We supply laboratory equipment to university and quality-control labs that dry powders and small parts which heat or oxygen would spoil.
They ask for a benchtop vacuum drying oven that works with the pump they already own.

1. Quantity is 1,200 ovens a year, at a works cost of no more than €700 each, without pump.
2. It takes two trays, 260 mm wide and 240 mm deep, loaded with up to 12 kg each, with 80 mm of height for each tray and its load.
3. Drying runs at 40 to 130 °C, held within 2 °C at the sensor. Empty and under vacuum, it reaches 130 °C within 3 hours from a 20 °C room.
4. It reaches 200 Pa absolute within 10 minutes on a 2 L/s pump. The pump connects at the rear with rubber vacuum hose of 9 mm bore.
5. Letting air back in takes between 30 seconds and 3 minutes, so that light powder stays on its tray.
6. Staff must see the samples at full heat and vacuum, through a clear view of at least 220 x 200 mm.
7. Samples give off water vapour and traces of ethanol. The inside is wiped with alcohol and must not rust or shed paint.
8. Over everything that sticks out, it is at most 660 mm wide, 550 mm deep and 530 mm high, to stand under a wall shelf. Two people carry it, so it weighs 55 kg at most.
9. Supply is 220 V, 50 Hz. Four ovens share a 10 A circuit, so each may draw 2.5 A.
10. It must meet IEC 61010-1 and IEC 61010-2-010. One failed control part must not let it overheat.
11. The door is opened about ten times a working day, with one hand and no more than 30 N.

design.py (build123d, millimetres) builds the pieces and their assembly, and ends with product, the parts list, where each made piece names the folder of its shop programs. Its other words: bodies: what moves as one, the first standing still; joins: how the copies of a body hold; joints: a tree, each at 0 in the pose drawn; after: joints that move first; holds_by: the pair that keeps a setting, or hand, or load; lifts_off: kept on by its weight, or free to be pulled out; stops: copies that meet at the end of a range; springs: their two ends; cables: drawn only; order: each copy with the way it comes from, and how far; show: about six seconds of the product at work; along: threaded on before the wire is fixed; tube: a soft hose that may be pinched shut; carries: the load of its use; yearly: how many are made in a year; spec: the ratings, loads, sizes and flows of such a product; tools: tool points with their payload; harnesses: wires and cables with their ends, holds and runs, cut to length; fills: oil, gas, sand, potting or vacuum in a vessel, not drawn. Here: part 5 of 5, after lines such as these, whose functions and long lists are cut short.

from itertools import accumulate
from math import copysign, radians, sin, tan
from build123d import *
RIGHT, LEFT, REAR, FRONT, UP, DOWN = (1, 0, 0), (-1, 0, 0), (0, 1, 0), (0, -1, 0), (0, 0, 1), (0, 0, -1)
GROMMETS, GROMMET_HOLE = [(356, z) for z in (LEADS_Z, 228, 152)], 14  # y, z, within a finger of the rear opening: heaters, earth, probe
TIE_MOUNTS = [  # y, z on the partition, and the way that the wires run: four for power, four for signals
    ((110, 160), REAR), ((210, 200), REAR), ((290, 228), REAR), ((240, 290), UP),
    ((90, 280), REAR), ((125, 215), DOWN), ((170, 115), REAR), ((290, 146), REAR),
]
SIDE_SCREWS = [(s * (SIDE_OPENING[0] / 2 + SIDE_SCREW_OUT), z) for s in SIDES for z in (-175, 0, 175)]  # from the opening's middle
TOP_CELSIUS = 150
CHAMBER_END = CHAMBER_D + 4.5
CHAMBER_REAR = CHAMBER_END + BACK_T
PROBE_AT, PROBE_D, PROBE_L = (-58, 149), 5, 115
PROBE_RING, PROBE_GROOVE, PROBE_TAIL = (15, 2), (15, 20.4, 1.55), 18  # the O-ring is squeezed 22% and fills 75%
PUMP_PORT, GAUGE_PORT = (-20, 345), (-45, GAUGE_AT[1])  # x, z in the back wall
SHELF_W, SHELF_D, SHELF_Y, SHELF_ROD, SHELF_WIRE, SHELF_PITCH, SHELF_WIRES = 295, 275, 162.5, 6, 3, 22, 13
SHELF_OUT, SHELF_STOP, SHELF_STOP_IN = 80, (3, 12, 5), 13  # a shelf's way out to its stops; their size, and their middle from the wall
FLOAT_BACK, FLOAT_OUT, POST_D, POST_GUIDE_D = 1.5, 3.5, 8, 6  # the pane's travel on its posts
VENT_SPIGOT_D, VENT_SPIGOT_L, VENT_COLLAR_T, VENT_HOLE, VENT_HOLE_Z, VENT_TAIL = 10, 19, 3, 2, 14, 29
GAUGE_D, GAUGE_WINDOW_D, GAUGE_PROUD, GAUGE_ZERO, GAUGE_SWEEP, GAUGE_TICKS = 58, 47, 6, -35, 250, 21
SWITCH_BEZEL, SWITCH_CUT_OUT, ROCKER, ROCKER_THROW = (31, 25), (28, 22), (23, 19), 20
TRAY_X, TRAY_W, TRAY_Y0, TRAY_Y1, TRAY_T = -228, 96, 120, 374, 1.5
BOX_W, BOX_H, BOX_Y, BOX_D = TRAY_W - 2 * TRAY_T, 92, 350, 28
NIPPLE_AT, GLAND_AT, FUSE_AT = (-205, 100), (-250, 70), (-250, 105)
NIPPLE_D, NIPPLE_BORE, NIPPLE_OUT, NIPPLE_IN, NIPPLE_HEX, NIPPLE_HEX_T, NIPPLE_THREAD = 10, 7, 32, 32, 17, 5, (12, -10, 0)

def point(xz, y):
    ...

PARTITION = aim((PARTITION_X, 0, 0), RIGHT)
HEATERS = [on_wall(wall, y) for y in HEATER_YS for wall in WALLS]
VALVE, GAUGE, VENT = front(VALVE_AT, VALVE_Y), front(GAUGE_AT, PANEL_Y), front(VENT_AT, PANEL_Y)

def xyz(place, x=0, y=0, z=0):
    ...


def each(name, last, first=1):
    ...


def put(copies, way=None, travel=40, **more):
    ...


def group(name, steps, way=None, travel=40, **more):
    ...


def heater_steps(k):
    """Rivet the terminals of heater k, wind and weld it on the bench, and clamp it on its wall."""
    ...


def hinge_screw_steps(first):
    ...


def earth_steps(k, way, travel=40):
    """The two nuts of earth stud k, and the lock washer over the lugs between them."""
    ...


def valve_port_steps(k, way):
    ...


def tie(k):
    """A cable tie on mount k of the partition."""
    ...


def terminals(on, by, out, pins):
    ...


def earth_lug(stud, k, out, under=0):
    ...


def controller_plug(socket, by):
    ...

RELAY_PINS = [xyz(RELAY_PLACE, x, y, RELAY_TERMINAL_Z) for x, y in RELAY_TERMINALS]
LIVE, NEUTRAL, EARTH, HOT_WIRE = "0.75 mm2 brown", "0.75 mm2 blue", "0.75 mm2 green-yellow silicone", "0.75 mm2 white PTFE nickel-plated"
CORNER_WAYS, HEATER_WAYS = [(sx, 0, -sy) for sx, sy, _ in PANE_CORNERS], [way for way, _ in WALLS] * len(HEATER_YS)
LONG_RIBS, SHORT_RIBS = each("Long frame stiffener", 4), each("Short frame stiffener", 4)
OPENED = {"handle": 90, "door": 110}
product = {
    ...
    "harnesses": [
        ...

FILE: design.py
        {"name": "Cover bond", "after": "Mains plug-1",
         "ends": {"tray": earth_lug("Earth stud-3", 6, RIGHT, 1), "cover": earth_lug("Steel earth stud-2", 7, DOWN)},
         "runs": [["tray", 370, (-186, 275, 80), (-190, 320, 140), (-262, 345, 200), "cover"]],
         "wires": [["PE", "tray.1", "cover.1", EARTH]]},
        {"name": "Side cover bond", "after": "Mains plug-1",
         "ends": {"base": earth_lug("Earth stud-2", 2, RIGHT, 1), "cover": earth_lug("Steel earth stud-3", 8, DOWN)},
         "runs": [["base", 260, (-205, 100, 55), (-240, 125, 100), "cover"]],
         "wires": [["PE", "base.1", "cover.1", EARTH]]},

        {"name": "Signals", "after": "Mains plug-1",
         "ends": {"controller": {**controller_plug("J2", "pluggable 3.81 5"), "fitted_in_place": True},  # the probe's lead is threaded first
                  "probe": {"on": "Temperature probe-1", "by": "lead", "at": point(PROBE_AT, CHAMBER_REAR + PROBE_TAIL), "out": REAR},
                  "relay": {**terminals("Solid-state relay-1", "fork M4", FRONT, RELAY_PINS[:2]), "row": UP}},
         "holds": {**{f"t{k}": tie(k) for k in range(5, 9)},
                   "sealant": {"by": "glue", "on": "Grommet-3", "at": xyz(PARTITION * Pos(GROMMETS[2]), y=-3), "along": RIGHT}},
         "runs": [["controller", 125, "t5", 85, "t6", 125, "t7", 128, "t8", 80, "sealant", 128, "probe"], ["t7", 125, "relay"]],
         "cables": [{"kind": "3x0.22 screened PTFE cable", "d": 3, "from": "controller", "to": "probe",
                     "cores": [["RTD_A", "1", "1", "white", 0.001], ["RTD_B", "2", "2", "red", 0.001], ["RTD_C", "3", "3", "red", 0.001]]}],
         "wires": [["SSR_P", "controller.4", "relay.1", "AWG22 red", 0.01], ["SSR_N", "controller.5", "relay.2", "AWG22 black", 0.01]]},
    ],
    "order": [
        put("Base-1"), put(each("Foot nut", 4), UP), put(each("Cover nut", 3), FRONT), put("Earth stud-2", DOWN),
        *[step for k in (1, 2) for step in group(f"rail {k}", [put(f"Chamber rail-{k}"), put(each("Bracket nut", 2 * k, 2 * k - 1), DOWN)], UP)],
        *group("partition", [put("Partition-1"), put("Cut-out bracket-1", LEFT), put(["Block stud-1", *each("Stay nut", 2)], RIGHT)], UP),
        *group("front", [put("Front frame-1"), put(["Keeper backing-1", *each("Hinge backing", 2), *each("Panel nut", 4)], REAR)], FRONT),
        *group("shell", [put("Shell-1"), put(each("Cover nut", 10, 4), FRONT), put(each("Side cover nut", len(SIDE_SCREWS)), RIGHT)], UP, 450),
        put(each("Foot", 4), DOWN), put(each("Foot washer", 4), DOWN), put(each("Foot screw", 4), DOWN, 50),
        put(each("Grommet", len(GROMMETS)), LEFT, 20), put(each("Tie mount", len(TIE_MOUNTS)), LEFT, 20),
        put("Ceramic terminal block-1", LEFT, 30), put("Stud nut-5", LEFT, 20),
        *group("chamber", [
            put("Chamber wall-1"), put(each("Shelf ledge", 4), FRONT, 320), put(each("Shelf stop", 4), FRONT, 320), put("Chamber back-1", REAR),
            put("Chamber flange-1", FRONT), put(each("Flange stud", 8), FRONT), put("Chamber rim-1", FRONT),
            *[put(each("Heater stud", 2 * k, 2 * k - 1), way) for k, way in enumerate(HEATER_WAYS, 1)], put(each("Bulb stud", 2), LEFT),
            put(LONG_RIBS[:2], UP), put(LONG_RIBS[2:], DOWN), put(SHORT_RIBS[:2], RIGHT), put(SHORT_RIBS[2:], LEFT),
            put(["Pump pipe-1", "Gauge pipe-1", *each("Insulation pin", 3)], REAR),
            put(each("Stiffener", 2), REAR, 70), put("Stainless earth stud-1", REAR),
            *[step for k in range(1, len(HEATERS) + 1) for step in heater_steps(k)],
            *group("bulb", [put("Cut-out bulb-1"), put("Bulb clip-1", DOWN), put("Bulb clip-2", UP)], LEFT),
            put(each("Bulb lock washer", 2), LEFT), put(each("Bulb nut", 2), LEFT),
            *group("probe", [put("Temperature probe-1"), put("Probe seal-1", FRONT, 130)], REAR, 190),
            put("Probe washer-1", FRONT, 320), put("Probe nut-1", FRONT, 320),
            *[put(f"Heater insulation-{k}", way) for k, way in enumerate(HEATER_WAYS, 1)],
            put("Short insulation strip-1", RIGHT), put("Bulb insulation-1", LEFT), put("Long insulation strip-1", UP), put("Long insulation strip-2", DOWN),
            put("Right insulation-1", RIGHT), put("Left insulation-1", LEFT, 45),
            put("Roof insulation-1", UP), put("Floor insulation-1", DOWN),
            put(each("Lacing wire", 2), in_place="tied"), put(each("Thermal break", 8), FRONT),
        ], REAR, 420),
        put(each("Flange washer", 8), FRONT), put(each("Flange lock washer", 8), FRONT), put(each("Flange nut", 8), FRONT),
        put(each("Chamber bracket", 2), REAR, 90), put(each("Bracket screw", 4), path=[[0, 0, 20], [0, 70, 0]]),
        put("Pipe stay-1", path=[[-5, 0, 0], [0, 0, 52], [-15, 0, 0], [0, 80, 0]]), put(each("Stay screw", 2), LEFT, 140),
        put("Thermal cut-out-1", FRONT, 20), put("Cut-out nut-1", REAR), *earth_steps(3, REAR, 90),
        put("Rear inner insulation-1", REAR, 90), put("Rear outer insulation-1", REAR, 90), put(each("Insulation washer", 3), REAR),
        *group("electrics", [
            put("Electrics tray-1"), put("Service box-1", UP), put(each("Tray nut", 4), UP, 100), put([*each("Tray stud", 4), "Earth stud-1", "Earth stud-3"], DOWN),
            put(["Heat sink-1", "Mains terminal block-1"], UP, 100), put(each("Stud nut", 4), UP, 100),
            put("Solid-state relay-1", UP, 100), put(each("Relay screw", 2), UP, 100), *earth_steps(1, UP, 100), *earth_steps(6, UP, 100),
            put(["Pump nipple-1", "Fuse holder-1", "Cord gland-1"], REAR, 70), put([*each("Bulkhead nut", 2), "Gland nut-1"], FRONT),
        ], path=[[0, 0, 20], [0, 250, 0]]),
        put(each("Tray screw", 4), DOWN, 50),
        *earth_steps(2, UP), put("Mains plug-1", REAR, 100),
        *group("panel", [
            put("Control panel-1"), put("Steel earth stud-1", REAR), *earth_steps(4, REAR),
            *group("valve", [
                put("Valve body-1"),
                *group("stem", [put("Valve stem-1"), put("Stop pin-1", DOWN), put("Stem O-ring-1", REAR)], FRONT),
                put("Valve ball-1", UP), *valve_port_steps(1, UP), *valve_port_steps(2, DOWN), put("Valve stop plate-1", FRONT),
            ], REAR),
            put(each("Valve lock washer", 2), FRONT), put(each("Valve screw", 2), FRONT), put("Valve knob-1", FRONT),
            put("Vent tube-1", FRONT, 70), put("Vent nut-1", REAR, 90), put("Vent cap-1", FRONT),
            put(["Gauge case-1", "Gauge dial-1", "Gauge needle-1", "Gauge window-1"], FRONT, 90),
            put("Gauge clamp-1", REAR, 90), put(each("Gauge nut", 2), REAR, 90), put("Gauge seal-1", REAR, 60), put("Gauge union-1", REAR, 60),
            put(["Switch body-1", "Switch rocker-1"], FRONT, 70),
            *group("controller", [
                put("Controller housing-1"), put(each("Housing insert", 4), REAR, 60), put("Display filter-1", FRONT), put("Controller overlay-1", FRONT),
                put("Keypad-1", REAR, 60), *group("display", [put("Display board-1"), put("Board header-1", REAR)], REAR, 60),
                put(each("Short spacer", 4), REAR, 60), put("Power board-1", REAR, 60), put(each("Long spacer", 4), REAR, 60), put("Controller back-1", REAR),
            ], FRONT, 90),
            put(each("Controller clip", 2), REAR, 90), put(each("Controller screw", 4), REAR, 60),
            *group("air lines", [
                put("Hose tee-1"), put("Gauge hose-1", FRONT), put("Port hose-1", REAR), put("Vent hose-1", LEFT),
                put("Small hose clamp-1", FRONT, 140), put("Small hose clamp-4", FRONT, 70),
                put("Small hose clamp-2", REAR, 140), put("Small hose clamp-6", REAR),
                put(["Small hose clamp-3", "Small hose clamp-5"], along="Vent hose-1"),
            ], REAR, 90),
            put(each("Large hose clamp", 2), REAR, 240), put(["Chamber hose-1", "Pump hose-1"], REAR, 240), put(each("Large hose clamp", 4, 3), REAR, 60),
        ], FRONT, 360),
        put(each("Panel screw", 4), FRONT),
        put("Door gasket-1", FRONT),
        *[step for k in (1, 2) for step in group(
            f"shelf {k}", [put(f"Shelf frame-{k}"), put(f"Shelf bar-{k}", UP), put(each("Shelf wire", k * SHELF_WIRES, (k - 1) * SHELF_WIRES + 1), UP)],
            path=[[0, 0, SHELF_STOP[2] + 2], [0, -350, 0]])],
        *group("keeper", [put("Keeper-1"), put("Keeper nut-1", REAR)], FRONT, 50),
        *group("lower hinge", [put("Lower hinge plate-1"), put("Hinge pin-1", DOWN)], FRONT), *hinge_screw_steps(1), put("Thrust washer-1", UP),
        *group("door", [
            put("Door pan-1"), put([*each("Liner standoff", 8), *each("Pane post", 4), *each("Hinge boss", 2)], REAR),
            put("Hinge bush-1", DOWN), put("Hinge bush-2", UP), put("Latch bush-1", FRONT), put("Latch nut-1", REAR),
            put("Window seal-1", REAR), put("Outer pane-1", REAR), put("Window seal-2", REAR),
            *group("liner", [
                put("Door liner-1"), put(["Stainless earth stud-2", "Liner clip stud-1"], REAR), *earth_steps(5, REAR), put("Strap clip-1", REAR), put("Clip nut-1", REAR),
            ], REAR),
            put(each("Liner screw", 8), REAR),
            *group("handle", [put("Latch spindle-1"), put("Handle-1", FRONT), put("Wave washer-1", REAR, 60)], FRONT, 60),
            put("Latch pin-1", DOWN, 20), put("Latch cam-1", REAR), put("Cam washer-1", REAR), put("Cam lock washer-1", REAR), put("Cam screw-1", REAR),
            put(each("Pane spring", 4), REAR, 50),
            *group("pane", [put("Inner pane-1"), *[put(f"{name}-{k}", way) for k, way in enumerate(CORNER_WAYS, 1) for name in ("Corner pad", "Pane retainer")]], REAR),
            put(each("Post washer", 4), REAR), put(each("Post lock washer", 4), REAR), put(each("Post nut", 4), REAR),
        ], path=[[0, 0, 27], [6, 0, 0], [0, -90, 0]]),
        # An open spanner reaches all four hinge screws from the side, between door and cabinet
        *group("upper hinge", [put("Upper hinge plate-1"), put("Hinge pin-2", UP)], UP), *hinge_screw_steps(3),
        *[put(copy, path=[[0, 0, 12], [0, 32, 0], [50, 0, 0]]) for copy in ("Pivot washer-1", "Pivot lug-1", "Pivot lock washer-1", "Pivot nut-1")],
        *group("cover", [put("Rear cover-1"), put("Steel earth stud-2", FRONT), *earth_steps(7, FRONT)], REAR),
        put(each("Bench bracket", 2), REAR), put(each("Cover screw", 10), REAR),
        *group("side", [put("Side cover-1"), put("Steel earth stud-3", RIGHT), *earth_steps(8, RIGHT)], LEFT), put(each("Side cover screw", len(SIDE_SCREWS)), LEFT),
    ],
    "show": [
        {"move": {"handle": 90}, "seconds": 0.4},
        {"move": {"door": OPENED["door"], "pane": FLOAT_OUT}, "seconds": 0.9},
        {"move": {"lower shelf": SHELF_OUT, "upper shelf": SHELF_OUT}, "seconds": 0.6},
        {"move": {"lower shelf": 0, "upper shelf": 0}, "seconds": 0.6},
        {"move": {"door": 0, "pane": 0}, "seconds": 0.9},
        {"move": {"handle": 0}, "seconds": 0.4},
        {"move": {"vacuum valve": 90}, "seconds": 0.3},
        {"move": {"needle": GAUGE_SWEEP}, "seconds": 0.7},
        {"move": {"vacuum valve": 0, "power switch": ROCKER_THROW}, "seconds": 0.3},
        {"light": True, "seconds": 0.6},
        {"move": {"power switch": 0, "vent": 90}, "light": False, "seconds": 0.3},
        {"move": {"needle": 0}, "seconds": 0.5},
    ],
    "spec": {
        "grams": 51100,
        "size": [594, 510, 472],
        "volts": 220, "watts": 400, "mbar": 1.33, "bake_c": TOP_CELSIUS, "range_c": [30, TOP_CELSIUS],  # at the probe; in vacuum the wall is then at 145 by the rim, 175 by the cut-out's bulb and 210 under the heaters
        "vacuum": ["Chamber wall-1", "Chamber rim-1", "Chamber back-1", "Inner pane-1"],
        "wetted": ["Chamber wall-1", "Chamber rim-1", "Chamber back-1", "Inner pane-1", "Door gasket-1", "Temperature probe-1", "Pump pipe-1", "Gauge pipe-1",
                   *each("Shelf ledge", 4), *each("Shelf stop", 4), *each("Shelf frame", 2), *each("Shelf bar", 2), *each("Shelf wire", 2 * SHELF_WIRES),
                   "Probe seal-1", "Probe washer-1", "Probe nut-1"],  # what is baked; the cold valve, hoses, vent and gauge see the vapour too
        "meets": ["air", "N2", "water vapour"],
        "hot": {ribbon: 260 for ribbon in each("Heater ribbon", len(HEATERS))},  # at the end of a warm-up to the top temperature
        "loads": [{"in": "Chamber wall-1", "bar": 1}],  # across the wall; it presses from outside
        "mates": [["Pump nipple-1", "hose barb 10", point(NIPPLE_AT, BOX_Y + TRAY_T + NIPPLE_OUT), REAR]],
        "flows": [
            {"of": "air", "bar": 1, "in": point(PUMP_PORT, CHAMBER_END + 2), "out": point(NIPPLE_AT, BOX_Y + NIPPLE_OUT),
             "open": {"vacuum valve": 90}, "shut": {"vacuum valve": 0}, "bore": NIPPLE_BORE},
            {"of": "air", "bar": 1, "in": xyz(VENT, y=-VENT_SPIGOT_D / 2 - 3, z=VENT_HOLE_Z), "out": point(GAUGE_PORT, CHAMBER_END + 2),
             "open": {"vent": 90}, "shut": {"vent": 0}, "bore": VENT_HOLE},
        ],
    },
}
